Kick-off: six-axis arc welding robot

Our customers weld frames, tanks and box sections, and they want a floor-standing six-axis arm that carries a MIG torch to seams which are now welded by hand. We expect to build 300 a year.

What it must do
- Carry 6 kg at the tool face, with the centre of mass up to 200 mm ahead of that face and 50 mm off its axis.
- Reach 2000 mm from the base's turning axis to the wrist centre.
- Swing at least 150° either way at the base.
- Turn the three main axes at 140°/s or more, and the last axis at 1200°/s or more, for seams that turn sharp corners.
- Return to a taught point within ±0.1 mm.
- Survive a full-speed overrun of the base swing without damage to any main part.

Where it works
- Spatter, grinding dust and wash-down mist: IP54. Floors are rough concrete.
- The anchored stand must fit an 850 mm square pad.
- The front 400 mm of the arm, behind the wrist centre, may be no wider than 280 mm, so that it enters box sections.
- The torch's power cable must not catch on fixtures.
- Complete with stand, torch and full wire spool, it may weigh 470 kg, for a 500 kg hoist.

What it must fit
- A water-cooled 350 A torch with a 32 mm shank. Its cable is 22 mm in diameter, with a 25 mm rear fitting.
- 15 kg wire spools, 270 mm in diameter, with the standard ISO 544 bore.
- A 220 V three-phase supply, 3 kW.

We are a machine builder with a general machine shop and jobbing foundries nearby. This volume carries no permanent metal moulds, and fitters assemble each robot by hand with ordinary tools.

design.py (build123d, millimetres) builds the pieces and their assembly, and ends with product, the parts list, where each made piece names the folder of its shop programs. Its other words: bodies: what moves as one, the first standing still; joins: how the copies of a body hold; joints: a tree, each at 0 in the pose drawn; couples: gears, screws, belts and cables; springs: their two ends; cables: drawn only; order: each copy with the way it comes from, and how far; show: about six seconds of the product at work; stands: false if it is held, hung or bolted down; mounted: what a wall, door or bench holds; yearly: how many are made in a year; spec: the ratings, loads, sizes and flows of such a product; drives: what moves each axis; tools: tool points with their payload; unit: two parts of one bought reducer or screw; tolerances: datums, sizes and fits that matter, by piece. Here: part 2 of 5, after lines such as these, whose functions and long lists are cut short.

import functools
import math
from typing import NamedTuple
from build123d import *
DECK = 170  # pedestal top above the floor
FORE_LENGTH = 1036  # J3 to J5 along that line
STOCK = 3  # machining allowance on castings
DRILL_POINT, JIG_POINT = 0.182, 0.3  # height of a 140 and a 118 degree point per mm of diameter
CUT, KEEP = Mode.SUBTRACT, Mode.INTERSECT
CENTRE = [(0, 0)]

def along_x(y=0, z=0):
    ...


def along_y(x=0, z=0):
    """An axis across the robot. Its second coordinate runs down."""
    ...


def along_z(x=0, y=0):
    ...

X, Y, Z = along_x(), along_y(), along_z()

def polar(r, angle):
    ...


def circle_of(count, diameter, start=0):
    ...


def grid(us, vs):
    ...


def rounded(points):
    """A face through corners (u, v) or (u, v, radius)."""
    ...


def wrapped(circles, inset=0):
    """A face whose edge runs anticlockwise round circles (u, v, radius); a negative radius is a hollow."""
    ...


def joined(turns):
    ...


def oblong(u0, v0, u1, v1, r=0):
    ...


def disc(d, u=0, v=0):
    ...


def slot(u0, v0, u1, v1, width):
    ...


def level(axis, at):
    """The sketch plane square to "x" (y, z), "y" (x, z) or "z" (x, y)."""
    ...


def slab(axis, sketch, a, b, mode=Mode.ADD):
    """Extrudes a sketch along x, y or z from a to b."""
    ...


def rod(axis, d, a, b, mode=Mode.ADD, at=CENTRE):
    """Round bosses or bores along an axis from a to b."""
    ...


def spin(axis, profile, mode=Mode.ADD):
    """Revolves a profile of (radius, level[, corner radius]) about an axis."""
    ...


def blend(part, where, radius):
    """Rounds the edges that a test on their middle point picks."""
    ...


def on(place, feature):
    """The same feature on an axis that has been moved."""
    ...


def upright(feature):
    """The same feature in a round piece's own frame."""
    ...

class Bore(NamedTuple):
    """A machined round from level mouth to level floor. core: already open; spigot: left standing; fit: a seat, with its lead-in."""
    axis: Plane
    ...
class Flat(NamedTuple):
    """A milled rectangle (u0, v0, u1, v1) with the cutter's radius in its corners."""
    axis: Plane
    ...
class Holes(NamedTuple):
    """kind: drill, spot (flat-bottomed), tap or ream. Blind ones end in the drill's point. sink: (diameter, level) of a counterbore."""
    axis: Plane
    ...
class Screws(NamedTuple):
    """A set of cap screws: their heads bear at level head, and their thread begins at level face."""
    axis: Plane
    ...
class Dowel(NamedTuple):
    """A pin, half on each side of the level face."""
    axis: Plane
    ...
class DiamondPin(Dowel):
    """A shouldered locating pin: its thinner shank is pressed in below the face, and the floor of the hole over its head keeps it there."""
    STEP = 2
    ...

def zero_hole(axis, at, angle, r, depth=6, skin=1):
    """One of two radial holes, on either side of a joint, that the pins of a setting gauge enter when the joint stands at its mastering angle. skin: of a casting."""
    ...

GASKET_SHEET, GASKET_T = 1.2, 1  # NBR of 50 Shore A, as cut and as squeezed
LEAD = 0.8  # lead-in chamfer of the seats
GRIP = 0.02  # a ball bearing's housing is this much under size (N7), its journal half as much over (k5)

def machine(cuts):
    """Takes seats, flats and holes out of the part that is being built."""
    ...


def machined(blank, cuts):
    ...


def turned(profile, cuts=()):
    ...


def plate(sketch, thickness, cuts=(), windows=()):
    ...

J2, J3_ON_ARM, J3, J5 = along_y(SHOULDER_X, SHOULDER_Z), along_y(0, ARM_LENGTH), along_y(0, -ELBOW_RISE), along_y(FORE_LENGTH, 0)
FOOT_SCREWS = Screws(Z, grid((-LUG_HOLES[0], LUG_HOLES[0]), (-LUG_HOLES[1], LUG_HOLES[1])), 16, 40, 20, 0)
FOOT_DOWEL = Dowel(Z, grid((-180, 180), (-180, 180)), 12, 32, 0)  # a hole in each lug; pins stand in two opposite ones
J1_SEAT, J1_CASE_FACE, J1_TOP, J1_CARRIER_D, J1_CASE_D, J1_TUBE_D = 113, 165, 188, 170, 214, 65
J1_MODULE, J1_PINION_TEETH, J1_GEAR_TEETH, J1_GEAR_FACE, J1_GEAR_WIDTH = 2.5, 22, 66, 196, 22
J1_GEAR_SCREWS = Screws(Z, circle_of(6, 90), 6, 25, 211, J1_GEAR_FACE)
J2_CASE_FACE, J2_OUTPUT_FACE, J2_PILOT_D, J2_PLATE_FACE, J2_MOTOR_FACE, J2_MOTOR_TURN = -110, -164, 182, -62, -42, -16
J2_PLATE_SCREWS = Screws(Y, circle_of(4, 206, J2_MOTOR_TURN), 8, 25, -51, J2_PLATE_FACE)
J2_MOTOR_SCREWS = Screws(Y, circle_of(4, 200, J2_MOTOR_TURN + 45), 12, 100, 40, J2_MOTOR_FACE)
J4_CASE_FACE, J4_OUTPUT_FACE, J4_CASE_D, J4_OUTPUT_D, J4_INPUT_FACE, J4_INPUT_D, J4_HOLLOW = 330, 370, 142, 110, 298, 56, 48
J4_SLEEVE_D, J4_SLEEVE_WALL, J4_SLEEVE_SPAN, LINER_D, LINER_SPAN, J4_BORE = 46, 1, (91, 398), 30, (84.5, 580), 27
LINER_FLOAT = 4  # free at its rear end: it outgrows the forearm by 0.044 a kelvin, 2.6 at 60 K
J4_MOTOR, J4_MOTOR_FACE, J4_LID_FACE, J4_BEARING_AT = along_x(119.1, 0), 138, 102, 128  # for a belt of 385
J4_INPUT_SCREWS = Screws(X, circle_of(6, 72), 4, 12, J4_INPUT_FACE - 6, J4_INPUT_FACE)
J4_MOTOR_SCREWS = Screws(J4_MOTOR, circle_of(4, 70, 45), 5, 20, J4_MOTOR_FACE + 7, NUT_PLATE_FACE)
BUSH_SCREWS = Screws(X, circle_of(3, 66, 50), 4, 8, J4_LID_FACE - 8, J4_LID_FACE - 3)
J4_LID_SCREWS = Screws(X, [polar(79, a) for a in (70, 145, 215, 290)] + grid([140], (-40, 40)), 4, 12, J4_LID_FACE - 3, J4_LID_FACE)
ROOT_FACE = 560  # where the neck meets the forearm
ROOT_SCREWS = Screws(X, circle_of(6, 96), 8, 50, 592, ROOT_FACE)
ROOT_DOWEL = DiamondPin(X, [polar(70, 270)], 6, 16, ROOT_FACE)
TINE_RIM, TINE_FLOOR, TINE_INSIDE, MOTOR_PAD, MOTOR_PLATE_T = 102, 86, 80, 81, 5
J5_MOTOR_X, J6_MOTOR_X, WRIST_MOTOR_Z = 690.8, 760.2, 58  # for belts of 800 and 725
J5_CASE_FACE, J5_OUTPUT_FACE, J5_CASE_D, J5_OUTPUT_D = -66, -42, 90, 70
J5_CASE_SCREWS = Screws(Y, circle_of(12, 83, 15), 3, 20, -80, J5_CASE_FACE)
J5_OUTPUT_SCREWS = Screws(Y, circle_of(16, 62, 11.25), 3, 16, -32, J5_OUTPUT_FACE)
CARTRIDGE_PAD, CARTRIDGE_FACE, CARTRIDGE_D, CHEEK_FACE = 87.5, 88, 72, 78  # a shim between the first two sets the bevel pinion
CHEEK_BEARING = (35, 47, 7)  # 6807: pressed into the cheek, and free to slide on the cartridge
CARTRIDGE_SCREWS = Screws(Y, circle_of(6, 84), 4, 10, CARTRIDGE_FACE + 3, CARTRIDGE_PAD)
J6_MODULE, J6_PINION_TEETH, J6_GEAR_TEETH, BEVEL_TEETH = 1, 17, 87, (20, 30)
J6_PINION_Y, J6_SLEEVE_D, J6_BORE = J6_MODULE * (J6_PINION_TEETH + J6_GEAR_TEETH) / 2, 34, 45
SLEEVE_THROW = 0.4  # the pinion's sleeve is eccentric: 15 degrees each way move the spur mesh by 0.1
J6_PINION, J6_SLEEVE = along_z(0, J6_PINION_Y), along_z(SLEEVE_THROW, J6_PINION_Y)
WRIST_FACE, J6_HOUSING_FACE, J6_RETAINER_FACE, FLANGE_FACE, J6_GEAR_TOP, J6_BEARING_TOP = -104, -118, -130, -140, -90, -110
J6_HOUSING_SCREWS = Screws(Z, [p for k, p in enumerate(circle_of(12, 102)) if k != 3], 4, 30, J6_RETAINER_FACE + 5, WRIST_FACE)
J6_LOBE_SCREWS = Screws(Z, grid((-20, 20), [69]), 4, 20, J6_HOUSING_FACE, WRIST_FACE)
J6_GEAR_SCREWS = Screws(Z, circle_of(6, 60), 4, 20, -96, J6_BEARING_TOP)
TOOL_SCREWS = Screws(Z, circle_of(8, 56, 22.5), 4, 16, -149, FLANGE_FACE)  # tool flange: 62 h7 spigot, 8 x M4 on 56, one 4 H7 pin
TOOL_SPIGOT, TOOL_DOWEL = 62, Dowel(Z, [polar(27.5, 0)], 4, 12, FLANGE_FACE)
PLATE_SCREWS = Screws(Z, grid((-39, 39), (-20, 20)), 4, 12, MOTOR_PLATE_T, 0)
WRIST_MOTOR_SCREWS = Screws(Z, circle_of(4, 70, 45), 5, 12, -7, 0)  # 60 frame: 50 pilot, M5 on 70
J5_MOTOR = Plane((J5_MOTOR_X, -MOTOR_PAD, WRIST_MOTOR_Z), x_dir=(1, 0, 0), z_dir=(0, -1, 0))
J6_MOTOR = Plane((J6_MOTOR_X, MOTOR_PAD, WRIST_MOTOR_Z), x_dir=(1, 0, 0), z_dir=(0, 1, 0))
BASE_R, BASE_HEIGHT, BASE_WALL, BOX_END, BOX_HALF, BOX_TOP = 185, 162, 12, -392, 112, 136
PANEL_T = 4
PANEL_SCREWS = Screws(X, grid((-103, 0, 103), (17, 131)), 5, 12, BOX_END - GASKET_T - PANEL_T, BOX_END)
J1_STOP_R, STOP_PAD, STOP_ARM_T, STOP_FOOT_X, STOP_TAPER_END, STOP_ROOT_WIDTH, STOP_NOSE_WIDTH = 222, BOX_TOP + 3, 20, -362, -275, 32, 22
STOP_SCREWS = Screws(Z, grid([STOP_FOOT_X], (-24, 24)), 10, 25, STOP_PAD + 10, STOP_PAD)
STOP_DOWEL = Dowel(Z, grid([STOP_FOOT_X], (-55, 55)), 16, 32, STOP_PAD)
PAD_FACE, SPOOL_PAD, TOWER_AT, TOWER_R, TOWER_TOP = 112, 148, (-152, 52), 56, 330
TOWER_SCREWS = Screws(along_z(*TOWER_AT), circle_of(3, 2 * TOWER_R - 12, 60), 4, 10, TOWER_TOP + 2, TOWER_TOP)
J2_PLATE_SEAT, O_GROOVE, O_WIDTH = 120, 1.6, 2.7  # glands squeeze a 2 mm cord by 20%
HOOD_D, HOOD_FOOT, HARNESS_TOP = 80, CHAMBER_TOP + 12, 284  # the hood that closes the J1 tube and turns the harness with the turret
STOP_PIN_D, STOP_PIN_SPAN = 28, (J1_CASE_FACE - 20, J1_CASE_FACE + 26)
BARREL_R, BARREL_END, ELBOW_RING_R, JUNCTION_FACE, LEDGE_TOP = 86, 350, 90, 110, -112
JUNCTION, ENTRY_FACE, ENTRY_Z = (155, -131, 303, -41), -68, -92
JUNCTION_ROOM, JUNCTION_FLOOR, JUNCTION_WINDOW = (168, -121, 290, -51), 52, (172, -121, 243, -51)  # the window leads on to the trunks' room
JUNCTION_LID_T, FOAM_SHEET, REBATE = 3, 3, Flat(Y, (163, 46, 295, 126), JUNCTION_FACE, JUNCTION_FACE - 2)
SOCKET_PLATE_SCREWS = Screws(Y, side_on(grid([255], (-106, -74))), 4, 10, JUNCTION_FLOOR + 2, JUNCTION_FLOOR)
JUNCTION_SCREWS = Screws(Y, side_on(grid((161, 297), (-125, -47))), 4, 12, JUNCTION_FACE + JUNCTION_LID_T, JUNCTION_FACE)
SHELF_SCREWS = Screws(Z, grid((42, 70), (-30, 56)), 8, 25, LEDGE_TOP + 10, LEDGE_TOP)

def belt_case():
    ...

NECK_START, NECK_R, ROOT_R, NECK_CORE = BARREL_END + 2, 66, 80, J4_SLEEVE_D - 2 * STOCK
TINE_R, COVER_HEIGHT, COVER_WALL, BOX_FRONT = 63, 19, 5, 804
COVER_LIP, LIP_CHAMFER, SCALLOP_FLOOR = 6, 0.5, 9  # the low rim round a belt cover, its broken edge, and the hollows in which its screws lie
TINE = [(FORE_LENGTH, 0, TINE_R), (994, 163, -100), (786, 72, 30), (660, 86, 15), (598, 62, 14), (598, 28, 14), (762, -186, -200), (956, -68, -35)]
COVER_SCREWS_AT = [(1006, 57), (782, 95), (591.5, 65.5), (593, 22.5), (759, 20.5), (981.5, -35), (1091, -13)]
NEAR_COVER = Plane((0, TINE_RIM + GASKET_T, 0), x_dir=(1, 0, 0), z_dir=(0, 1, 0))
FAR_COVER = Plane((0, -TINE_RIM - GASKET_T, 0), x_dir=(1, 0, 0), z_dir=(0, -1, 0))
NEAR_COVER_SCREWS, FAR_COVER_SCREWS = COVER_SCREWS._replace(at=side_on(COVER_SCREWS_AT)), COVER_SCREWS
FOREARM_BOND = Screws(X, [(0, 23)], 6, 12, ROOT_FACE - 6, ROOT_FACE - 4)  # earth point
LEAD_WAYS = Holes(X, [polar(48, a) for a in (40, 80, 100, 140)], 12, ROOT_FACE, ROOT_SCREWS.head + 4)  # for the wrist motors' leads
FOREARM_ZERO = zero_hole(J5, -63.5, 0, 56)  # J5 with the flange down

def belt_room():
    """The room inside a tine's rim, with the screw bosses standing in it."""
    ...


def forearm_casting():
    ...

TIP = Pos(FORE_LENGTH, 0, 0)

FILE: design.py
FOREARM_CUTS = [
    Bore(X, 2 * ROOT_R + 4, ROOT_FACE - 5 - STOCK, ROOT_FACE - 4, core=20),
    Bore(X, 2 * ROOT_R + 4, ROOT_FACE - 4, ROOT_FACE, spigot=65.96),
    Bore(X, LINER_D - 0.08, ROOT_FACE - 4, LINER_SPAN[1], core=J4_BORE - 4, fit=True),
    Bore(X, J4_BORE, LINER_SPAN[1], 590, core=J4_BORE - 4),
    ROOT_SCREWS.clear_from_behind(), ROOT_DOWEL.hole(1), FOREARM_BOND.tapped(), LEAD_WAYS, FOREARM_ZERO,
    # seats for the root screws: four milled from below, two through the tines' floors
    Flat(Z, (ROOT_SCREWS.head, -65, ROOT_SCREWS.head + 21, 65), -ROOT_R, 10),
    *[Flat(Y, (ROOT_SCREWS.head, -56.5, ROOT_SCREWS.head + 17, -26.5), side * (TINE_FLOOR + 1), side * 14, 8) for side in (1, -1)],
    Flat(Y, (570, -114, 1112, 76), TINE_RIM + STOCK + 1, TINE_RIM),
    Bore(J5, 100, CARTRIDGE_FACE + STOCK + 1, CARTRIDGE_PAD, core=CARTRIDGE_D - 10),
    Bore(J5, CARTRIDGE_D, CARTRIDGE_PAD, TINE_INSIDE - 1, core=CARTRIDGE_D - 2 * STOCK, fit=True),
    on(TIP, CARTRIDGE_SCREWS).tapped(through=TINE_INSIDE),
    Flat(J6_MOTOR, (-51, -32, 51, 32), TINE_RIM - MOTOR_PAD, 0, 6), on(J6_MOTOR, PLATE_SCREWS).tapped(),
    on(NEAR_COVER, NEAR_COVER_SCREWS).tapped(),
    Flat(Y, (570, -114, 1112, 76), -TINE_RIM - STOCK - 1, -TINE_RIM),
    Bore(J5, J5_CASE_D, -TINE_FLOOR, J5_CASE_FACE, core=62, fit=True),
    Bore(J5, J5_OUTPUT_D + 2, J5_CASE_FACE, -57, core=66),
    on(TIP, J5_CASE_SCREWS).tapped(through=-59),
    Flat(J5_MOTOR, (-51, -32, 51, 32), TINE_RIM - MOTOR_PAD, 0, 6), on(J5_MOTOR, PLATE_SCREWS).tapped(),
    on(FAR_COVER, FAR_COVER_SCREWS).tapped(),
]


def make_forearm():
    return machined(forearm_casting(), FOREARM_CUTS)


@functools.cache
def cover_casting(hand):
    """A belt cover lying on its rim; hand is 1 for the far side and -1 for the near one."""
    with BuildPart() as cover:
        loft([level("z", z) * wrapped(TINE, inset) for z, inset in ((-STOCK, 0), (COVER_LIP - LIP_CHAMFER, 0.3), (COVER_LIP, 0.3 + LIP_CHAMFER))], ruled=True)
        loft([level("z", z) * wrapped(TINE, inset) for z, inset in ((COVER_LIP, 1.5), (COVER_HEIGHT, 2))], ruled=True)
        blend(cover, lambda p: p.Z > COVER_HEIGHT - 0.1, 11)
        with BuildPart(mode=CUT) as room:
            loft([level("z", -STOCK - 1) * wrapped(TINE, 5.5), level("z", COVER_HEIGHT - COVER_WALL) * wrapped(TINE, 6.5)], ruled=True)
            blend(room, lambda p: p.Z > COVER_HEIGHT - COVER_WALL - 0.1, 6)
            for x, y in COVER_SCREWS_AT:
                spin(along_z(x, y), [(0, -STOCK - 2), (6, -STOCK - 2), (6.5, COVER_LIP, 2), (10.5, COVER_LIP + 1.5), (14, COVER_HEIGHT), (0, COVER_HEIGHT)], CUT)
        for x, y in COVER_SCREWS_AT:
            spin(along_z(x, y), [(0, SCALLOP_FLOOR), (6, SCALLOP_FLOOR, 2), (10.5, COVER_HEIGHT + 1), (0, COVER_HEIGHT + 1)], CUT)
        if hand < 0:
            mirror(about=Plane.XZ, mode=Mode.REPLACE)
    return cover.part


def cover_cuts(hand):
    screws = FAR_COVER_SCREWS if hand > 0 else NEAR_COVER_SCREWS
    low, high = sorted((-76 * hand, 114 * hand))
    shafts = [(FORE_LENGTH, 0), (J5_MOTOR_X if hand > 0 else J6_MOTOR_X, WRIST_MOTOR_Z)]
    return [Flat(Z, (570, low, 1112, high), -STOCK - 1, 0), screws.clear(COVER_HEIGHT, to=0),
            *[Bore(along_z(x, y * hand), 30, COVER_HEIGHT - COVER_WALL - 2, COVER_HEIGHT - 3.5) for x, y in shafts]]  # room for the shaft ends


def make_near_cover():
    return machined(cover_casting(-1), cover_cuts(-1))


def make_far_cover():
    return machined(cover_casting(1), cover_cuts(1))


# ---------------------------------------------------------------- wrist
CHEEK_R, J6_HOUSING_R, WRIST_TOP, LOBE_HALF, LOBE_END = 50, 56, -72, 27, 76
SLEEVE_SPAN, SLEEVE_FLANGE, SLEEVE_FLAT = (-86, -21), (40, WRIST_FACE + 3), 13  # its bearings' span; its flange's diameter and seat; its flat, from its axis
SLEEVE_LOCK = Holes(along_y(SLEEVE_THROW, -68), grid((-7, 7), [0]), 5, LOBE_END, J6_PINION_Y + SLEEVE_FLAT, "tap")  # two set screws on the flat turn the sleeve and lock it
WRIST_ZERO = zero_hole(Y, -48.5, 0, CHEEK_R)
# The driver's holes let it and the spot facer reach the J5 screws. Four open into the bevel gear room, so a rubber plug shuts each end of every one
CHEEK_INSIDE, NEAR_CHEEK_R, SEALING_PLUG_LENGTH = 28, CHEEK_R - 4, 6
DRIVER_HOLES = Holes(Y, J5_OUTPUT_SCREWS.at, 8.5, CHEEK_FACE, CHEEK_INSIDE - 1)


def grease_port(axis, at, angle, outside, inside):
    """A radial M6 hole, for a grease nipple or its plug."""
    return Holes(Plane(axis.offset(at).origin, z_dir=axis.from_local_coords(polar(1, angle)) - axis.origin), CENTRE, 6, outside, inside, "tap")


# Grease in and out: of the bevel gear room, each through one of the driver's holes, and of the ring gear's room
BEVEL_PORTS = [grease_port(Y, J6_PINION_Y, angle, NEAR_CHEEK_R, 33) for angle in (168.75, 258.75)]
RING_GEAR_PORTS = [grease_port(Z, J6_GEAR_TOP - 4, angle, J6_HOUSING_R, 44) for angle in (195, 285)]


@functools.cache
def wrist_outline():
    waist = LOBE_HALF + 10, math.sqrt((J6_HOUSING_R + 10) ** 2 - (LOBE_HALF + 10) ** 2) + 0.1
    return wrapped([(0, 0, J6_HOUSING_R), (*waist, -10), (LOBE_HALF - 7, LOBE_END - 7, 7), (7 - LOBE_HALF, LOBE_END - 7, 7), (-waist[0], waist[1], -10)])


@functools.cache
def wrist_casting():
    seat, shoulder = J5_OUTPUT_SCREWS.head + STOCK / 2, CHEEK_BEARING[1] / 2 - STOCK
    with BuildPart() as wrist:
        slab("z", wrist_outline(), WRIST_FACE - STOCK, WRIST_TOP)
        spin(Y, [(0, -55), (CHEEK_R, -55), (CHEEK_R, -42, 4), (40, -38), (38, seat, 2), (26, seat), (25, -28, 2), (0, -28)])
        slab("y", rounded([(-34, -25), (-30, -50, 40), (-34, -80), (34, -80), (30, -50, 40), (34, -25)]), -50, -36)
        spin(Y, [(0, CHEEK_INSIDE), (NEAR_CHEEK_R, CHEEK_INSIDE, 6), (NEAR_CHEEK_R, 74, 3), (40, 75), (39, CHEEK_FACE + STOCK), (0, CHEEK_FACE + STOCK)])
        slab("z", oblong(-LOBE_HALF + 1, 30, LOBE_HALF - 1, LOBE_END - 1, 7), -80, -20)
        spin(Y, [(0, 34), (24, 34, 3), (24, 62, 3), (shoulder, 66), (shoulder, 90), (0, 90)], CUT)  # bevel gear room
        spin(Z, [(0, -110), (43, -110), (43, -84 - STOCK), (24, -84 - STOCK), (24, -60), (0, -60)], CUT)
        rod(J6_SLEEVE, J6_SLEEVE_D - 2 * STOCK, -110, -10, CUT)
        rod(Y, J5_OUTPUT_D - 2 * STOCK, -60, J5_OUTPUT_FACE - STOCK, CUT)
    return wrist.part


WRIST_CUTS = [
    Flat(Z, (-68, -68, 68, 88), WRIST_FACE - STOCK - 1, WRIST_FACE),
    Bore(Z, 92, WRIST_FACE, -84, core=44, fit=True),
    Bore(Z, 62, -84, -78, core=48, fit=True),
    Bore(Z, 52, -78, WRIST_TOP + 1, core=48),
    Bore(J6_SLEEVE, SLEEVE_FLANGE[0] + 0.4, WRIST_FACE, SLEEVE_FLANGE[1], core=J6_SLEEVE_D - 2 * STOCK),
    Bore(J6_SLEEVE, J6_SLEEVE_D, SLEEVE_FLANGE[1], -14, core=J6_SLEEVE_D - 2 * STOCK, fit=True),
    J6_HOUSING_SCREWS.tapped(), J6_LOBE_SCREWS.tapped(),
    Bore(Y, 84, CHEEK_FACE + STOCK + 1, CHEEK_FACE, core=38),
    Bore(Y, CHEEK_BEARING[1] - GRIP, CHEEK_FACE, CHEEK_FACE - CHEEK_BEARING[2], core=CHEEK_BEARING[1] - 2 * STOCK, fit=True),
    DRIVER_HOLES, J5_OUTPUT_SCREWS.spot_faces(8),
    Bore(Y, J5_OUTPUT_D, -55, J5_OUTPUT_FACE, fit=True),
    J5_OUTPUT_SCREWS.clear_from_behind(), SLEEVE_LOCK, WRIST_ZERO,
    *BEVEL_PORTS, *[Holes(port.axis, CENTRE, 5, port.floor, 22) for port in BEVEL_PORTS], *RING_GEAR_PORTS,
]


def make_wrist_body():
    return machined(wrist_casting(), WRIST_CUTS)


# ---------------------------------------------------------------- pedestal
DECK_SIZE, PLATE_T, LEG, LEG_AT, RAIL_HIGH, TUBE_WALL, FOOT_SIZE, FOOT_AT = 600, 15, 80, 257, 40, 4, 166, 295
DECK_T, DECK_PLATE = 20, 22  # faced after welding, from plate
LEG_LENGTH, RAIL_LENGTH = DECK - DECK_T - PLATE_T, 2 * LEG_AT - LEG
ANCHORS = [(352, 250), (-250, -352), (352, -250), (-250, 352)]  # M12; their length in the concrete is left off
DECK_OUTLINE = oblong(-DECK_SIZE / 2, -DECK_SIZE / 2, DECK_SIZE / 2, DECK_SIZE / 2, 14)
DECK_DOWEL, DECK_DIAMOND = FOOT_DOWEL._replace(at=FOOT_DOWEL.at[1:2]), DiamondPin(*FOOT_DOWEL._replace(at=FOOT_DOWEL.at[2:3]))  # a round pin places the base, and a diamond pin clocks it
DECK_DIAMOND_PLAY = 0.1  # taken off its head, as deck and base are reamed apart
DECK_CUTS = [Holes(Z, FOOT_SCREWS.at, 16, DECK_T, 0, "tap"), *[Holes(Z, pin.at, pin.hole(-1).d, DECK_T, 0, "ream") for pin in (DECK_DOWEL, DECK_DIAMOND)]]
FOOT_OUTLINE = oblong(-FOOT_SIZE / 2, -FOOT_SIZE / 2, FOOT_SIZE / 2, FOOT_SIZE / 2, 16)
FOOT_WINDOWS = [disc(18, 59, 59), disc(15, 57, -45), disc(15, -45, 57), disc(12, 57, 3), disc(12, 3, 57)]


def make_deck():
    return plate(DECK_OUTLINE, DECK_T, DECK_CUTS)


def make_foot_plate():
    return plate(FOOT_OUTLINE, PLATE_T, windows=FOOT_WINDOWS)


def box_tube(w, h, wall, length, cuts=()):
    return plate(oblong(-w / 2, -h / 2, w / 2, h / 2, 2 * wall), length, cuts, [oblong(wall - w / 2, wall - h / 2, w / 2 - wall, h / 2 - wall, wall)])


def make_leg():
    return box_tube(LEG, LEG, TUBE_WALL, LEG_LENGTH)


def make_rail():
    return box_tube(LEG, RAIL_HIGH, TUBE_WALL, RAIL_LENGTH)


# ---------------------------------------------------------------- connector panel and battery board
PANEL = along_x().offset(PANEL_SCREWS.head)
SOCKETS, BOARD_AT, BOARD_SIZE, BOARD_T, STANDOFF = [(-33, 48), (-42, 100)], (62, 74), (60, 84), 1.6, 8
SOCKET_SIZES = [(130, 112), (83, 65)]  # Han 24B and 10B bulkhead housings: screws so far apart by 32, cut-out so long by 35
BOARD_HOLES, CELLS_AT = grid((-25, 25), (-37, 37)), (-11, 11)
SOCKET_SCREWS = Screws(Z, [(u + a, v + b) for (u, v), (span, _) in zip(SOCKETS, SOCKET_SIZES) for a, b in grid((-span / 2, span / 2), (-16, 16))], 4, 8, -4, 0)
BOARD_POSTS = [(BOARD_AT[0] + u, BOARD_AT[1] + v) for u, v in BOARD_HOLES]
BOARD_SCREWS = Screws(Z, BOARD_POSTS, 3, 8, STANDOFF + BOARD_T, STANDOFF)
EARTH_SCREW = Screws(Z, [(17, 110)], 6, 16, -2, 0)
PANEL_OUTLINE = oblong(-BOX_HALF, 9, BOX_HALF, BOX_TOP + 4, 9)
PANEL_WINDOWS = [oblong(u - w / 2, v - 17.5, u + w / 2, v + 17.5, 2) for (u, v), (_, w) in zip(SOCKETS, SOCKET_SIZES)] + [disc(5.5, *p) for p in PANEL_SCREWS.at] + [disc(6.6, *EARTH_SCREW.at[0])]
PANEL_CUTS = [SOCKET_SCREWS.tapped(through=PANEL_T), Holes(Z, BOARD_POSTS, 4.2, 0, PANEL_T, "ream")]


def make_connector_panel():
    return plate(PANEL_OUTLINE, PANEL_T, PANEL_CUTS, PANEL_WINDOWS)


def make_battery_board():
    w, h = BOARD_SIZE
    return plate(oblong(-w / 2, -h / 2, w / 2, h / 2), BOARD_T, windows=[disc(3.2, *p) for p in BOARD_HOLES] + [disc(2.64, x + u, v) for x in CELLS_AT for u, v in ((-6, -16.25), (6, 30.23))])


# ---------------------------------------------------------------- gears and pulleys
BACKLASH = 0.06  # off each J1 gear's teeth: 0.08 at full reach
# Off each J6 gear's teeth, as set by the eccentric sleeve and the shim: 5 arcmin at the flange, 0.1 at the wire.
# The ring gear is hobbed last, on its ground bore, and is pressed onto a ground spigot, so that it runs true within the backlash.
J6_BACKLASH, BEVEL_BACKLASH, J6_GEAR_BORE = 0.02, 0.02, 50

def tooth_flank(module, teeth, backlash, steps=5):
    """(radius, half angle in degrees) from root to tip of a 20 degree involute tooth."""
    pitch = module * teeth / 2
    base, root, tip = pitch * math.cos(math.radians(20)), pitch - 1.25 * module, pitch + module
    involute = lambda r: math.tan(a := math.acos(min(base / r, 1))) - a
    half = (math.pi / 2 * module - backlash) / (2 * pitch) + involute(pitch)
    start = max(base, root)
    radii = [root] * (start > root) + [start + (tip - start) * k / (steps - 1) for k in range(steps)]
    return [(r, math.degrees(half - involute(r))) for r in radii]


def gear_outline(module, teeth, backlash):
    flank, edges = tooth_flank(module, teeth, backlash), []
    for k in range(teeth):
        middle, step = 360 * k / teeth, 360 / teeth
        rising, falling = [polar(r, middle - a) for r, a in flank], [polar(r, middle + a) for r, a in flank[::-1]]
        if len(flank) > 5:
            edges += [Edge.make_line(*rising[:2]), Edge.make_line(*falling[-2:])]
        edges += [Edge.make_three_point_arc(*side[::2]) for side in (rising[-5:], falling[:5])]
        edges.append(Edge.make_three_point_arc(rising[-1], polar(flank[-1][0], middle), falling[0]))
        edges.append(Edge.make_three_point_arc(falling[-1], polar(flank[0][0], middle + step / 2), polar(flank[0][0], middle + step - flank[0][1])))
    return Face(Wire(edges))


def toothed(profile, module, teeth, backlash, a, b, cuts=(), keyway=None):
    with BuildPart() as gear:
        spin(Z, profile)
        slab("z", (disc(module * (teeth + 4)) - gear_outline(module, teeth, backlash)).faces()[0], a, b, CUT)
        machine(cuts)
        if keyway:
            slab("z", oblong(0, -keyway[0] / 2, keyway[1], keyway[0] / 2), -1, 100, CUT)
    return gear.part


def tube_profile(outside, inside, c=0.5):
    """Steps (diameter, from, to), outside and inside, as one profile with chamfered ends."""
    out = [(d / 2, z) for d, a, b in outside for z in (a, b)]
    hole = [(d / 2, z) for d, a, b in inside for z in (a, b)] or [(0, out[0][1]), (0, out[-1][1])]
    def eased(line, way):
        (r0, z0), (r1, z1) = line[0], line[-1]
        return [(r0 + way * c, z0), (r0, z0 + c), *line[1:-1], (r1, z1 - c), (r1 + way * c, z1)] if c and r0 and r1 else line
    return eased(out, -1) + eased(hole, 1)[::-1]


KEY_22, KEY_14 = (8, 14.3), (5, 9.3)  # DIN 6885 keyways: width, and depth from the axis
J1_GEAR_SPAN, J1_PINION_SPAN = (J1_GEAR_FACE, J1_GEAR_FACE + J1_GEAR_WIDTH), (33, 57)
J1_GEAR = tube_profile([(J1_MODULE * (J1_GEAR_TEETH + 2), *J1_GEAR_SPAN)], [(74, J1_GEAR_FACE, J1_GEAR_SCREWS.head), (106, J1_GEAR_SCREWS.head, J1_GEAR_SPAN[1])])
J1_GEAR_CUTS = [J1_GEAR_SCREWS.clear()]
J1_PINION = tube_profile([(40, 8, 33), (J1_MODULE * (J1_PINION_TEETH + 2), *J1_PINION_SPAN)], [(22, 8, 50.5), (32, 50.5, 57)])
J6_GEAR_SPAN, J6_PINION_SPAN = (J6_GEAR_TOP - 10, J6_GEAR_TOP), (J6_GEAR_TOP - 10, J6_GEAR_TOP + 1)
J6_GEAR = tube_profile([(76, J6_BEARING_TOP, J6_GEAR_SPAN[0]), (J6_MODULE * (J6_GEAR_TEETH + 2), *J6_GEAR_SPAN)], [(J6_GEAR_BORE, J6_BEARING_TOP, J6_GEAR_TOP)], 0.3)
J6_GEAR_CUTS = [J6_GEAR_SCREWS.clear(J6_GEAR_TOP)._replace(sink=(7.5, J6_GEAR_SCREWS.head))]
BEVEL_PINS, PULLEY_PIN = (18.7, 16), 112.5
JOURNAL, SEAT_6900 = 10.01, 22.02  # 10 m5 and 22 G7: a 6900 is pressed on by its inner ring; its outer ring slides into the seat, where retaining compound fills the play
PINION_STEPS = [(JOURNAL, SLEEVE_SPAN[0], SLEEVE_SPAN[0] + 7), (9.8, SLEEVE_SPAN[0] + 7, SLEEVE_SPAN[1] - 7), (JOURNAL, SLEEVE_SPAN[1] - 7, -8)]  # relieved between its journals
J6_PINION_SHAFT = tube_profile([(J6_MODULE * (J6_PINION_TEETH + 2), *J6_PINION_SPAN), (13, J6_PINION_SPAN[1], SLEEVE_SPAN[0]), *PINION_STEPS], [], 0.3)
CROSS_SHAFT = tube_profile([(JOURNAL, J6_PINION_Y + 11, 116)], [])


def pin_hole(at, reach):
    return Holes(along_x(0, at), CENTRE, 3, reach, -reach, "ream")


PINION_SHAFT_CUTS = [pin_hole(-BEVEL_PINS[1], 5.5)]
CROSS_SHAFT_CUTS = [pin_hole(J6_PINION_Y + BEVEL_PINS[0], 5.5), pin_hole(PULLEY_PIN, 5.5)]


def make_j1_gear():
    return toothed(J1_GEAR, J1_MODULE, J1_GEAR_TEETH, BACKLASH, *J1_GEAR_SPAN, J1_GEAR_CUTS)


def make_j1_pinion():
    return toothed(J1_PINION, J1_MODULE, J1_PINION_TEETH, BACKLASH, *J1_PINION_SPAN, keyway=KEY_22)


def make_j6_ring_gear():
    return toothed(J6_GEAR, J6_MODULE, J6_GEAR_TEETH, J6_BACKLASH, *J6_GEAR_SPAN, J6_GEAR_CUTS)


def make_j6_pinion_shaft():
    return toothed(J6_PINION_SHAFT, J6_MODULE, J6_PINION_TEETH, J6_BACKLASH, *J6_PINION_SPAN, PINION_SHAFT_CUTS)


def make_cross_shaft():
    return turned(CROSS_SHAFT, CROSS_SHAFT_CUTS)


BELT_PITCH, BELT_WIDTH, BELT_BACK, BELT_AT = 5, 9, 1.7, 18  # HTD 5M
GROOVE_DEPTH, GROOVE_R, GROOVE_FLARE, GROOVE_TIP_R = 2.2, 1.6, 6, 0.5  # its groove, for a tooth 2.06 high, R1.49, with R0.43 at the root
MOTOR_TEETH, J4_TEETH, J6_TEETH = 20, 38, 44


def pulley_d(teeth):
    return round(teeth * BELT_PITCH / math.pi - 1.14, 1)


MOTOR_PULLEY_SPAN, J4_TUBE_SPAN, J6_PULLEY_SPAN = (28, 17), (109, 122), (109, 98)  # teeth: the open end, then the closed one
MOTOR_PULLEY = tube_profile([(26, 4, 15), (36, 15, 17), (pulley_d(MOTOR_TEETH), 17, 28)], [(14, 4, 28)], 0.3)
J4_TUBE = tube_profile([(pulley_d(J4_TEETH), *J4_TUBE_SPAN), (60 + GRIP / 2, 123, J4_BEARING_AT + 10), (63, J4_BEARING_AT + 10, J4_INPUT_SCREWS.head), (80, J4_INPUT_SCREWS.head, J4_INPUT_FACE)],
                       [(J4_HOLLOW, J4_TUBE_SPAN[0], J4_INPUT_FACE - 3.5), (J4_INPUT_D, J4_INPUT_FACE - 3.5, J4_INPUT_FACE)], 0.3)
J4_TUBE_CUTS = [upright(J4_INPUT_SCREWS).clear_from_behind()]
J6_PULLEY = tube_profile([(13.5, 95, 98), (pulley_d(J6_TEETH), 98, 109), (22, 109, 116)], [(10, 95, 116)], 0.3)
J6_PULLEY_CUTS = [pin_hole(PULLEY_PIN, 11.5)]


def belt_groove(teeth):
    """The turns of one groove on +x, anticlockwise: rounded tip, flared flank, round bottom, flank and tip."""
    rim = pulley_d(teeth) / 2
    bottom, inward, along = Vector(rim - GROOVE_DEPTH + GROOVE_R, 0), Vector(*polar(1, GROOVE_FLARE - 90)), Vector(*polar(1, GROOVE_FLARE))
    beside = bottom - inward * (GROOVE_R + GROOVE_TIP_R)
    tip = beside + along * (math.sqrt((rim - GROOVE_TIP_R) ** 2 - beside.dot(inward) ** 2) - beside.dot(along))
    corner = [tip + way.normalized() * GROOVE_TIP_R for way in (inward, inward + tip.normalized(), tip)]
    foot, other = bottom - inward * GROOVE_R, lambda p: Vector(p.X, -p.Y)
    return [[other(p) for p in corner[::-1]], [other(foot), bottom - Vector(GROOVE_R, 0), foot], corner]


def pulley_outline(teeth):
    groove, step = belt_groove(teeth), 360 / teeth
    land = [groove[-1][-1], Vector(*polar(pulley_d(teeth) / 2, step / 2)), groove[0][0].rotate(Axis.Z, step)]
    return joined([[p.rotate(Axis.Z, k * step) for p in turn] for k in range(teeth) for turn in (*groove, land)])


def pulley(profile, teeth, span, cuts=(), keyway=None):
    with BuildPart() as wheel:
        spin(Z, profile)
        slab("z", (disc(pulley_d(teeth) + 4) - pulley_outline(teeth)).faces()[0], *span, CUT)
        machine(cuts)
        if keyway:
            slab("z", oblong(0, -keyway[0] / 2, keyway[1], keyway[0] / 2), 0, 40, CUT)
    return wheel.part


def make_motor_pulley():
    return pulley(MOTOR_PULLEY, MOTOR_TEETH, MOTOR_PULLEY_SPAN, keyway=KEY_14)


def make_j4_drive_tube():
    return pulley(J4_TUBE, J4_TEETH, J4_TUBE_SPAN, J4_TUBE_CUTS)


def make_j6_pulley():
    return pulley(J6_PULLEY, J6_TEETH, J6_PULLEY_SPAN, J6_PULLEY_CUTS)


PULLEY_FLANGE, PINION_WASHER = (disc(36), 1.5, [disc(5.5)]), (disc(30), 3, [disc(6.6)])
PULLEY_SCREW, PINION_SCREW = Screws(Z, CENTRE, 5, 12, 29.5, 27), Screws(Z, CENTRE, 6, 16, 53.5, 50)
J2_INPUT_SCREW, J3_INPUT_SCREW = Screws(Z, CENTRE, 8, 35, 77, 60), Screws(Z, CENTRE, 6, 25, 62.5, 50)  # draw the input gears onto the motor shafts


def make_pulley_flange():
    return plate(*PULLEY_FLANGE[:2], windows=PULLEY_FLANGE[2])


def make_pinion_washer():
    return plate(*PINION_WASHER[:2], windows=PINION_WASHER[2])


# ---------------------------------------------------------------- turned and milled pieces of the joints
PLAY = 0.04  # taken off the spigots
J1_TUBE_SPAN, J1_TUBE_BORE = (93, HOOD_FOOT + 8), 56
J1_TUBE = tube_profile([(J1_TUBE_D + 0.09, *J1_TUBE_SPAN)], [(J1_TUBE_BORE, *J1_TUBE_SPAN)], 1)  # u6
STOP_PIN = tube_profile([(STOP_PIN_D + 0.05, *STOP_PIN_SPAN)], [], 1)  # s6
STOP_ARM_HALF = [(STOP_FOOT_X - 20, 72, 8), (STOP_FOOT_X + 20, 72, 8), (STOP_FOOT_X + 20, STOP_ROOT_WIDTH / 2, 12), (STOP_TAPER_END, STOP_NOSE_WIDTH / 2), (30 - J1_STOP_R, STOP_NOSE_WIDTH / 2, 5)]  # it tapers, to yield along its length
STOP_ARM_OUTLINE = rounded([(x, -y, *r) for x, y, *r in STOP_ARM_HALF] + STOP_ARM_HALF[::-1])
BUFFER_D, BUFFER_T, BUFFER_HOLE = 18, 8, Holes(along_y(-J1_STOP_R + 2, STOP_ARM_T / 2), CENTRE, 8, STOP_NOSE_WIDTH / 2, -STOP_NOSE_WIDTH / 2)
STOP_ARM_CUTS = [STOP_SCREWS._replace(head=STOP_SCREWS.head - STOP_PAD, face=0).clear(STOP_ARM_T), Holes(Z, STOP_DOWEL.at, STOP_DOWEL.d, STOP_ARM_T, 0, "ream"), BUFFER_HOLE]
ENTRY_PLATE_D, ENTRY_PLATE_SPAN = 63, (HARNESS_TOP - 10, HARNESS_TOP - 4)
HOOD = tube_profile([(84.8, HOOD_FOOT, HOOD_FOOT + 2), (HOOD_D + 0.08, HOOD_FOOT + 2, ENTRY_PLATE_SPAN[1])], [(J1_TUBE_D + 3, HOOD_FOOT, ENTRY_PLATE_SPAN[0]), (ENTRY_PLATE_D, *ENTRY_PLATE_SPAN)])
J2_PLATE = tube_profile([(J2_PLATE_SEAT - 2 * PLAY, J2_PLATE_FACE - 9, J2_PLATE_FACE), (230, J2_PLATE_FACE, J2_MOTOR_FACE)], [(56, J2_PLATE_FACE - 9, -55), (68, -55, -46), (114.3, -46, J2_MOTOR_FACE)], LEAD)
J2_PLATE_CUTS = [upright(J2_PLATE_SCREWS).clear(J2_MOTOR_FACE), upright(J2_MOTOR_SCREWS).tapped(through=J2_PLATE_FACE)]
CARTRIDGE = tube_profile([(CHEEK_BEARING[0] - GRIP, CHEEK_FACE - CHEEK_BEARING[2], TINE_INSIDE), (CARTRIDGE_D - PLAY, TINE_INSIDE, CARTRIDGE_FACE), (96, CARTRIDGE_FACE, 95)],
                         [(SEAT_6900, CHEEK_FACE - CHEEK_BEARING[2], 80), (19, 80, 89), (SEAT_6900, 89, 95)])  # its shoulder stands 2 clear of the 6807
CARTRIDGE_SEAL = (CHEEK_BEARING[0], CHEEK_FACE - CHEEK_BEARING[2] / 2)  # an O-ring shuts the sliding fit in the 6807
CARTRIDGE_CUTS = [upright(CARTRIDGE_SCREWS).clear(95, to=CARTRIDGE_FACE)]
SHIM = (disc(96), CARTRIDGE_FACE - CARTRIDGE_PAD, [], [disc(CARTRIDGE_D + 0.4)] + [disc(4.5, *p) for p in CARTRIDGE_SCREWS.at])
# The J6 housing nips the sleeve's flange in its seat, which fixes the bevel wheel's height; its skirt is cut away for the ring gear
PINION_SLEEVE = tube_profile([(SLEEVE_FLANGE[0], WRIST_FACE, SLEEVE_FLANGE[1]), (J6_SLEEVE_D - PLAY / 2, SLEEVE_FLANGE[1], SLEEVE_SPAN[1])], [(26, WRIST_FACE, SLEEVE_SPAN[0]), (19, *SLEEVE_SPAN)])
SLEEVE_SEATS = [Bore(along_z(-SLEEVE_THROW), SEAT_6900, end, end + depth, core=19, fit=True) for end, depth in zip(SLEEVE_SPAN, (6, -6))]
SLEEVE_CUTS = [Flat(Z, (-30, -30, 30, 4), WRIST_FACE - 1, SLEEVE_SPAN[0], 5), Flat(Y, (-20, -SLEEVE_LOCK.axis.origin.Z - 5, 20, 5 - SLEEVE_LOCK.axis.origin.Z), J6_SLEEVE_D / 2, SLEEVE_FLAT, 4)]
J6_ZERO_ANGLE = -75
J6_HOUSING_CUTS = [Bore(Z, 86, J6_HOUSING_FACE, J6_BEARING_TOP, fit=True), Bore(Z, 80, J6_BEARING_TOP, WRIST_FACE + 3), J6_HOUSING_SCREWS._replace(head=J6_HOUSING_FACE).clear(), J6_LOBE_SCREWS.clear(),
                   zero_hole(Z, (J6_HOUSING_FACE + WRIST_FACE) / 2, J6_ZERO_ANGLE, J6_HOUSING_R, skin=0)]
J6_RETAINER = tube_profile([(2 * J6_HOUSING_R - 1, J6_RETAINER_FACE, J6_HOUSING_FACE)], [(90, J6_RETAINER_FACE, J6_RETAINER_FACE + 8), (80, J6_RETAINER_FACE + 8, J6_HOUSING_FACE)])
J6_SCREW_NOTCHES = Holes(Z, [tuple(Vector(p) + Vector(p).normalized() * 2)[:2] for p in J6_HOUSING_SCREWS.at], 12, J6_RETAINER_FACE, J6_HOUSING_SCREWS.head, "spot")  # open to the rim
J6_RETAINER_CUTS = [J6_SCREW_NOTCHES, J6_HOUSING_SCREWS.clear(to=J6_HOUSING_FACE)]
GEAR_SPIGOT = (J6_GEAR_BORE + 0.03, J6_BEARING_TOP, J6_GEAR_TOP)  # ground to p5
FLANGE = tube_profile([(TOOL_SPIGOT - PLAY / 2, FLANGE_FACE, FLANGE_FACE + 6), (75, FLANGE_FACE + 6, J6_HOUSING_FACE), (70, J6_HOUSING_FACE, J6_BEARING_TOP), GEAR_SPIGOT, (J6_GEAR_BORE - 0.1, J6_GEAR_TOP, -74)], [(J6_BORE, FLANGE_FACE, -74)])
FLANGE_CUTS = [TOOL_SCREWS.tapped(), TOOL_DOWEL.hole(1), J6_GEAR_SCREWS.tapped()]
MOTOR_PLATE = (oblong(-48, -31, 48, 31, 7), MOTOR_PLATE_T, [WRIST_MOTOR_SCREWS.tapped(through=MOTOR_PLATE_T)], [disc(50.4)] + [slot(u - 2, v, u + 2, v, 4.6) for u, v in PLATE_SCREWS.at])
NUT_PLATE = (oblong(-29, -29, 29, 29, 4), 5, [Holes(Z, J4_MOTOR_SCREWS.at, J4_MOTOR_SCREWS.m, 5, 0, "tap")], [disc(40)])
# The bush carries the rear ends of the J4 sleeve and the liner, and spaces the wrist's leads between them
LEAD_D, BUSH_BACK, BUSH_LEADS = 6, 78, [polar(18.3, a) for a in (-11, 11, 79, 101, 180)]
BUSH = tube_profile([(56, BUSH_BACK, BUSH_SCREWS.head), (76, BUSH_SCREWS.head, BUSH_SCREWS.face)],
                    [(J4_BORE, BUSH_BACK, LINER_SPAN[0] - LINER_FLOAT), (LINER_D + 0.3, LINER_SPAN[0] - LINER_FLOAT, J4_SLEEVE_SPAN[0] - 1), (J4_SLEEVE_D + 0.2, J4_SLEEVE_SPAN[0] - 1, BUSH_SCREWS.face)], LEAD)
BUSH_NOTCHES = [(9, -7, 21.5, 7), (-7, 9, 7, 21.5), (-21.5, -7, -9, 7)]
BUSH_CUTS = [*[Flat(Z, notch, BUSH_BACK, J4_SLEEVE_SPAN[0] - 0.5, 3) for notch in BUSH_NOTCHES], upright(BUSH_SCREWS).clear()]


def make_j1_cable_tube():
    return turned(J1_TUBE)


def make_stop_pin():
    return turned(STOP_PIN)


def make_stop_arm():
    return plate(STOP_ARM_OUTLINE, STOP_ARM_T, STOP_ARM_CUTS)


def make_harness_hood():
    return turned(HOOD)


def make_j2_motor_plate():
    return turned(J2_PLATE, J2_PLATE_CUTS)


def make_j4_sleeve():
    return turned(tube_profile([(J4_SLEEVE_D, *J4_SLEEVE_SPAN)], [(J4_SLEEVE_D - 2 * J4_SLEEVE_WALL, *J4_SLEEVE_SPAN)], 0))


def make_torch_liner():
    return turned(tube_profile([(LINER_D, *LINER_SPAN)], [(J4_BORE, *LINER_SPAN)], 0))


def make_sleeve_bush():
    return turned(BUSH, BUSH_CUTS)


def make_nut_plate():
    return plate(*NUT_PLATE)


def make_j6_cartridge():
    with BuildPart() as cartridge:
        spin(Z, CARTRIDGE)
        o_groove(*CARTRIDGE_SEAL)
        machine(CARTRIDGE_CUTS)
    return cartridge.part


def make_cartridge_shim():
    return plate(*SHIM)


def make_pinion_sleeve():
    return turned(PINION_SLEEVE, SLEEVE_SEATS + SLEEVE_CUTS)


def make_j6_housing():
    with BuildPart() as housing:
        slab("z", wrist_outline(), J6_HOUSING_FACE, WRIST_FACE)
        rod(Z, 92 - PLAY, WRIST_FACE, WRIST_FACE + 2)
        machine(J6_HOUSING_CUTS)
    return housing.part


def make_j6_retainer():
    return turned(J6_RETAINER, J6_RETAINER_CUTS)


def make_tool_flange():
    return turned(FLANGE, FLANGE_CUTS)


def make_motor_plate():
    return plate(*MOTOR_PLATE)


# ---------------------------------------------------------------- lids and gaskets: outline, thickness, machining, windows
TOWER_LID = (disc(2 * TOWER_R), 2, [], [disc(4.5, *p) for p in TOWER_SCREWS.at])
J4_LID = (belt_case(), 3, [Holes(Z, BUSH_SCREWS.at, 4, 0, 3, "tap")], [disc(J4_SLEEVE_D + 3)] + [disc(4.5, *p) for p in J4_LID_SCREWS.at])
JUNCTION_LID = (oblong(JUNCTION[0], -JUNCTION[3], JUNCTION[2], -JUNCTION[1], 6), JUNCTION_LID_T, [], [disc(4.5, *p) for p in JUNCTION_SCREWS.at])
GASKET = (wrapped(TINE), GASKET_SHEET, [], [belt_room()] + [disc(4.5, *p) for p in COVER_SCREWS_AT])
PANEL_GASKET = (PANEL_OUTLINE, GASKET_SHEET, [], [oblong(-95, 25, 95, 123, 8)] + [disc(5.5, *p) for p in PANEL_SCREWS.at])
JUNCTION_GASKET = (oblong(*REBATE.area, REBATE.r), FOAM_SHEET, [], [oblong(JUNCTION_ROOM[0], -JUNCTION_ROOM[3], JUNCTION_ROOM[2], -JUNCTION_ROOM[1], 10)])
SQUEEZE = (GASKET_SHEET - GASKET_T) / 2  # on each face


def make_tower_lid():
    return plate(*TOWER_LID)


def make_j4_belt_lid():
    return plate(*J4_LID)


def make_junction_lid():
    return plate(*JUNCTION_LID)


def make_panel_gasket():
    return plate(*PANEL_GASKET)


def make_junction_gasket():
    return plate(*JUNCTION_GASKET)


def make_cover_gasket():
    return plate(*GASKET)


# ---------------------------------------------------------------- torch holder
ADAPTER_END, HOLDER_END, CLAMP_TOP, CLAMP_END, TORCH_D, INSULATOR_D, POST, SLIT = -158, -173, -240, -270, 32, 38, (-13, 21, 13, 37), 2
HOLDER_SCREWS = Screws(Z, circle_of(4, 64, 45), 5, 25, HOLDER_END, ADAPTER_END)
POST_Y = (POST[1] + POST[3]) / 2
POST_TOP_SCREWS = Screws(Z, [(0, POST_Y)], 6, 20, ADAPTER_END - 7, HOLDER_END)
POST_END_SCREWS = Screws(Z, POST_TOP_SCREWS.at, 6, 35, CLAMP_END + 7, CLAMP_TOP)
# A spigot and a pin place the plate, two pins each end the post, and an insulating key the torch
HOLDER_DOWEL = Dowel(Z, [polar(32, 270)], 4, 12, ADAPTER_END)
POST_DOWELS = [Dowel(Z, grid((-8.5, 8.5), [POST_Y]), 4, 12, face) for face in (HOLDER_END, CLAMP_TOP)]
TORCH_KEY, KEY_LENGTH = Holes(along_x(0, (CLAMP_TOP + CLAMP_END) / 2), CENTRE, 5, -27, -INSULATOR_D / 2 + 1, "ream"), 14
PINCH_SCREW = Screws(along_y(25.5, (CLAMP_TOP + CLAMP_END) / 2), CENTRE, 5, 20, 9, -SLIT / 2)
ADAPTER_RECESS, HOLDER_SPIGOT = TOOL_SPIGOT + PLAY, J6_BORE - 1.5 * PLAY  # easy registers, as a round pin goes in with each
ADAPTER = tube_profile([(76, ADAPTER_END, FLANGE_FACE + 5)], [(J6_BORE, ADAPTER_END, FLANGE_FACE), (ADAPTER_RECESS, FLANGE_FACE, FLANGE_FACE + 5)])
ADAPTER_CUTS = [TOOL_SCREWS.clear(ADAPTER_END), HOLDER_SCREWS.tapped(), TOOL_DOWEL.hole(-1), HOLDER_DOWEL.hole(1), zero_hole(Z, FLANGE_FACE - 4.5, J6_ZERO_ANGLE, 38, 4, 0)]
HOLDER_D = 86
HOLDER = tube_profile([(HOLDER_D, HOLDER_END, ADAPTER_END), (HOLDER_SPIGOT, ADAPTER_END, ADAPTER_END + 4)], [(39, HOLDER_END, ADAPTER_END + 4)], LEAD)
HOLDER_SIDE_SCREW = Screws(Plane((0, 0, (HOLDER_END + ADAPTER_END) / 2), z_dir=(*polar(1, -25), 0)), CENTRE, 4, 8, HOLDER_D / 2, HOLDER_D / 2)  # takes a hose clip
HOLDER_CUTS = [HOLDER_SIDE_SCREW.tapped()._replace(point=JIG_POINT), HOLDER_SCREWS.clear_from_behind(), POST_TOP_SCREWS.clear(ADAPTER_END), HOLDER_DOWEL.hole(-1), POST_DOWELS[0].hole(1)]
POST_CUTS = [POST_TOP_SCREWS.tapped(), POST_END_SCREWS.tapped(), POST_DOWELS[0].hole(-1), POST_DOWELS[1].hole(1)]
CLAMP_OUTLINE = rounded([(32, -16, 3), (32, 16, 3), (15, 38, 3), (-15, 38, 3), (-27, 14, 3), (-27, -14, 3), (-14, -27, 3), (16, -27, 3)])
CLAMP_CUTS = [Bore(Z, INSULATOR_D, CLAMP_END, CLAMP_TOP + 1, fit=True), POST_END_SCREWS.clear(CLAMP_END), PINCH_SCREW.clear(31, to=0), PINCH_SCREW.tapped(through=-23),
              POST_DOWELS[1].hole(-1), TORCH_KEY]
INSULATOR_SPAN = (CLAMP_END - 5, CLAMP_TOP + 5)  # the torch's shoulder and its nut bear on the ends
INSULATOR = tube_profile([(INSULATOR_D, INSULATOR_SPAN[0], CLAMP_TOP), (41, CLAMP_TOP, INSULATOR_SPAN[1])], [(TORCH_D, *INSULATOR_SPAN)])
INSULATOR_SLIT = TORCH_KEY.d + 1


def make_torch_adapter():
    return turned(ADAPTER, ADAPTER_CUTS)


def make_holder_plate():
    return turned(HOLDER, HOLDER_CUTS)


def make_holder_post():
    with BuildPart() as post:
        slab("z", oblong(*POST), CLAMP_TOP, HOLDER_END)
        machine(POST_CUTS)
    return post.part


def make_torch_clamp():
    with BuildPart() as clamp:
        slab("z", CLAMP_OUTLINE, CLAMP_END, CLAMP_TOP)
        machine(CLAMP_CUTS)
        slab("z", oblong(0, -SLIT / 2, 40, SLIT / 2), CLAMP_END, CLAMP_TOP, CUT)
    return clamp.part


def make_torch_insulator():
    with BuildPart() as insulator:
        spin(Z, INSULATOR)
        slab("z", oblong(-INSULATOR_D, -INSULATOR_SLIT / 2, 0, INSULATOR_SLIT / 2), *INSULATOR_SPAN, CUT)  # lets it close, and passes the key
    return insulator.part


# ---------------------------------------------------------------- wire feeder's box
FEEDER_BACK, FEEDER_FRONT, FEEDER_FAR, FEEDER_NEAR, FEEDER_FLOOR, FEEDER_TOP, SHEET_T, BEND_R = -182, 27, -66, 75, LEDGE_TOP + 10, 86, 2, 2
DOOR_HINGE, DOOR_CHAMFER, LOCK_AT, ROLL_AT, LIP_Y, LIP_TOP = (20, FEEDER_TOP + 5), 19, (-92, -48), (-90, -20.5), 70.5, -82
HINGES_AT, LOCK_SCREW = (-140, -15), Screws(Z, CENTRE, 5, 8, -9.6, -9.5)
FEED_SCREWS = Screws(Z, grid((-95, -15), (-46, -4)), 6, 25, LEDGE_TOP, FEEDER_FLOOR + SHEET_T)
SHELF = (oblong(-112, -62, 84, 70, 8), 10, [Holes(Z, FEED_SCREWS.at, 6.6, 10, 0)], [disc(9, *p) for p in SHELF_SCREWS.at])
CASE_LINE = [(LIP_Y, LIP_TOP), (LIP_Y, FEEDER_FLOOR), (FEEDER_FAR, FEEDER_FLOOR), (FEEDER_FAR, FEEDER_TOP), (DOOR_HINGE[0] - 1, FEEDER_TOP)]
DOOR_LINE = [(DOOR_HINGE[0] + 1, FEEDER_TOP), (FEEDER_NEAR - DOOR_CHAMFER, FEEDER_TOP), (FEEDER_NEAR, FEEDER_TOP - DOOR_CHAMFER), (FEEDER_NEAR, FEEDER_FLOOR + 1)]
WINDOW = [(-55, 41, 5), (-143, 41, 5), (-143, -22, 5), (-118, -22, 8), (-104, -8, 12), (-74, -8, 12), (-62, -22, 4), (-55, -22, 3)]
END_OUTLINE = rounded([(FEEDER_FAR + SHEET_T, FEEDER_FLOOR + SHEET_T, 3), (LIP_Y - SHEET_T, FEEDER_FLOOR + SHEET_T, 3), (LIP_Y - SHEET_T, LIP_TOP + 1), (FEEDER_NEAR - SHEET_T, LIP_TOP + 1),
                       (FEEDER_NEAR - SHEET_T, FEEDER_TOP - DOOR_CHAMFER - 1.5, 4), (FEEDER_NEAR - DOOR_CHAMFER - 1.5, FEEDER_TOP - SHEET_T, 4), (FEEDER_FAR + SHEET_T, FEEDER_TOP - SHEET_T, 3)])
LEAD_ENTRY, FRONT_ENTRIES, REAR_ENTRIES = (-44, -60), [(0, 0), (-17.5, -33), (-25.5, 52)], [(0, 0), (0, -80), (30, -80)]  # motor lead; torch cable, current with gas, the torch's two hoses; wire, the cooler's two hoses
FRONT_HOLES = (32, 28, 26)
FRONT_END = (END_OUTLINE, SHEET_T, [], [disc(16, *LEAD_ENTRY), *[disc(d, *at) for d, at in zip(FRONT_HOLES, FRONT_ENTRIES)]])
REAR_END = (END_OUTLINE, SHEET_T, [], [disc(16, *at) for at in REAR_ENTRIES])
PANE = (oblong(-150, -29, -48, 48, 4), 2, [], [])
# The door's foam seals lie on the box, and are drawn as the door squeezes them: they are cut 1 higher where it bears, and the sill's comes from 4 sheet, as the lock's cam lets the door spring out by 0.6
SEAL_T, HINGE_SEAL_SPAN, DOOR_INSIDE, DOOR_UNDER = 8, (8, 32), FEEDER_NEAR - SHEET_T, FEEDER_TOP - SHEET_T
DOOR_CORNER = DOOR_CHAMFER + SHEET_T * math.tan(math.pi / 8)  # inside the door's bends
END_SEAL = (rounded([(HINGE_SEAL_SPAN[0], DOOR_UNDER), (FEEDER_NEAR - DOOR_CORNER, DOOR_UNDER, 3), (DOOR_INSIDE, FEEDER_TOP - DOOR_CORNER, 3), (DOOR_INSIDE, LIP_TOP), (DOOR_INSIDE - SEAL_T, LIP_TOP),
                     (DOOR_INSIDE - SEAL_T, FEEDER_TOP - DOOR_CORNER - 3.3), (FEEDER_NEAR - DOOR_CORNER - 3.3, DOOR_UNDER - SEAL_T), (HINGE_SEAL_SPAN[0], DOOR_UNDER - SEAL_T)]), SEAL_T)
HINGE_SEAL = (oblong(FEEDER_BACK + SHEET_T + SEAL_T, HINGE_SEAL_SPAN[0], FEEDER_FRONT - SHEET_T - SEAL_T, HINGE_SEAL_SPAN[1]), SEAL_T)
SILL_SEAL = (oblong(FEEDER_BACK, -LIP_TOP, FEEDER_FRONT, 16 - LIP_TOP), DOOR_INSIDE - LIP_Y)


def folded(line):
    """The section of a sheet that lies to the right of a line."""
    points = [Vector(*p) for p in line]
    normals = [(b - a).normalized().cross(Vector(0, 0, 1)) for a, b in zip(points, points[1:])]
    sides = zip([normals[0]] + normals, normals + [normals[-1]])
    inside = [p + (a + b) * (SHEET_T / (1 + a.dot(b))) for p, (a, b) in zip(points, sides)]
    hands = [math.copysign(1, a.cross(b).Z) for a, b in zip(normals, normals[1:])]
    bent = lambda row, side: [(p.X, p.Y, r) for p, r in zip(row, [0, *[BEND_R + SHEET_T * (hand == side) for hand in hands], 0])]
    return rounded(bent(points, -1) + bent(inside, 1)[::-1])


def make_feeder_shelf():
    return plate(*SHELF)

def make_feeder_case():
    with BuildPart() as case:
        slab("x", folded(CASE_LINE), FEEDER_BACK, FEEDER_FRONT)
        rod(Z, 7, FEEDER_FLOOR, FEEDER_FLOOR + SHEET_T, CUT, FEED_SCREWS.at)
    return case.part


def make_feeder_door():
    with BuildPart() as door:
        slab("x", folded(DOOR_LINE), FEEDER_BACK, FEEDER_FRONT)
        slab("y", rounded(WINDOW), FEEDER_NEAR - 3, FEEDER_NEAR + 1, CUT)
        rod(along_y(*LOCK_AT), 18.4, FEEDER_NEAR - 3, FEEDER_NEAR + 1, CUT)
    return door.part


def make_feeder_front():
    return plate(*FRONT_END)


def make_feeder_back():
    return plate(*REAR_END)


def make_feeder_window():
    return plate(*PANE)


def make_end_seal():
    return plate(*END_SEAL)


def make_hinge_seal():
    return plate(*HINGE_SEAL)


def make_sill_seal():
    return plate(*SILL_SEAL)


# ---------------------------------------------------------------- the junction box's socket plate
# It is cranked back through the window, which leaves 58 over the plugs for the leads to bend, and 60 behind the sockets for the trunks to fan out.
SOCKET_FACE, SOCKET_BACK, PLUG_END, SOCKET_PLATE_SPAN = 26, -14, 26, (-118, -62)
SOCKET_PLATE_LINE = [(175, SOCKET_FACE), (239, SOCKET_FACE), (239, SOCKET_PLATE_SCREWS.head), (264, SOCKET_PLATE_SCREWS.head)]
BOX_LEADS = ["J6 power", "J5 encoder", "J5 power", "J6 encoder", "feeder", "J4 power", "J3 encoder", "J3 power", "J4 encoder"]
BOX_SOCKETS = dict(zip(BOX_LEADS, grid((186, 205, 224), (-109, -90, -71))))
LEAD_SOCKET, J3_SOCKET = (14, 10), (14, 18)


def socket_cut_out(lead):
    (x, z), (w, h) = BOX_SOCKETS[lead], J3_SOCKET if lead == "J3 power" else LEAD_SOCKET
    return Pos(x, z) * oblong(-w / 2 - 0.15, -h / 2 - 0.15, w / 2 + 0.15, h / 2 + 0.15)


def make_socket_plate():
    with BuildPart() as bracket:
        slab("z", folded(SOCKET_PLATE_LINE), *SOCKET_PLATE_SPAN)
        for lead in BOX_LEADS:
            slab("y", socket_cut_out(lead), SOCKET_FACE - SHEET_T, SOCKET_FACE, CUT)
        machine([SOCKET_PLATE_SCREWS.clear()])
    return bracket.part


# ---------------------------------------------------------------- spool holder (levels along the spool's axis)
SPOOL_BAR, SPOOL_ARM_TOP = 30, 72
GUARD_FACE = SPOOL_PAD + SPOOL_BAR
GUARD_R, GUARD_DEPTH, GUARD_T, GUARD_DRAFT, GUARD_HOLE = 153, 112, 2, 3, 24  # the spindle bears on the arm through the hole
SPOOL_SPAN, SPOOL_R, SPOOL_BORE, SPOOL_PIN, HUB_D = (196, 298), 135, 52, (44.5, 0), 50  # ISO 544 spool: bore 50.5 to 53, drive pin at 44.5
GUIDE_T, GUIDE_BEND, GUIDE_AT, GUIDE_V, GUIDE_END, WIRE_W = 6, 8, 219, -134, 282, 246
SPINDLE_SCREW = Screws(Z, CENTRE, 10, 50, SPOOL_PAD, GUARD_FACE)
DRAG_SCREW = Screws(Z, CENTRE, 8, 20, 292, 290)
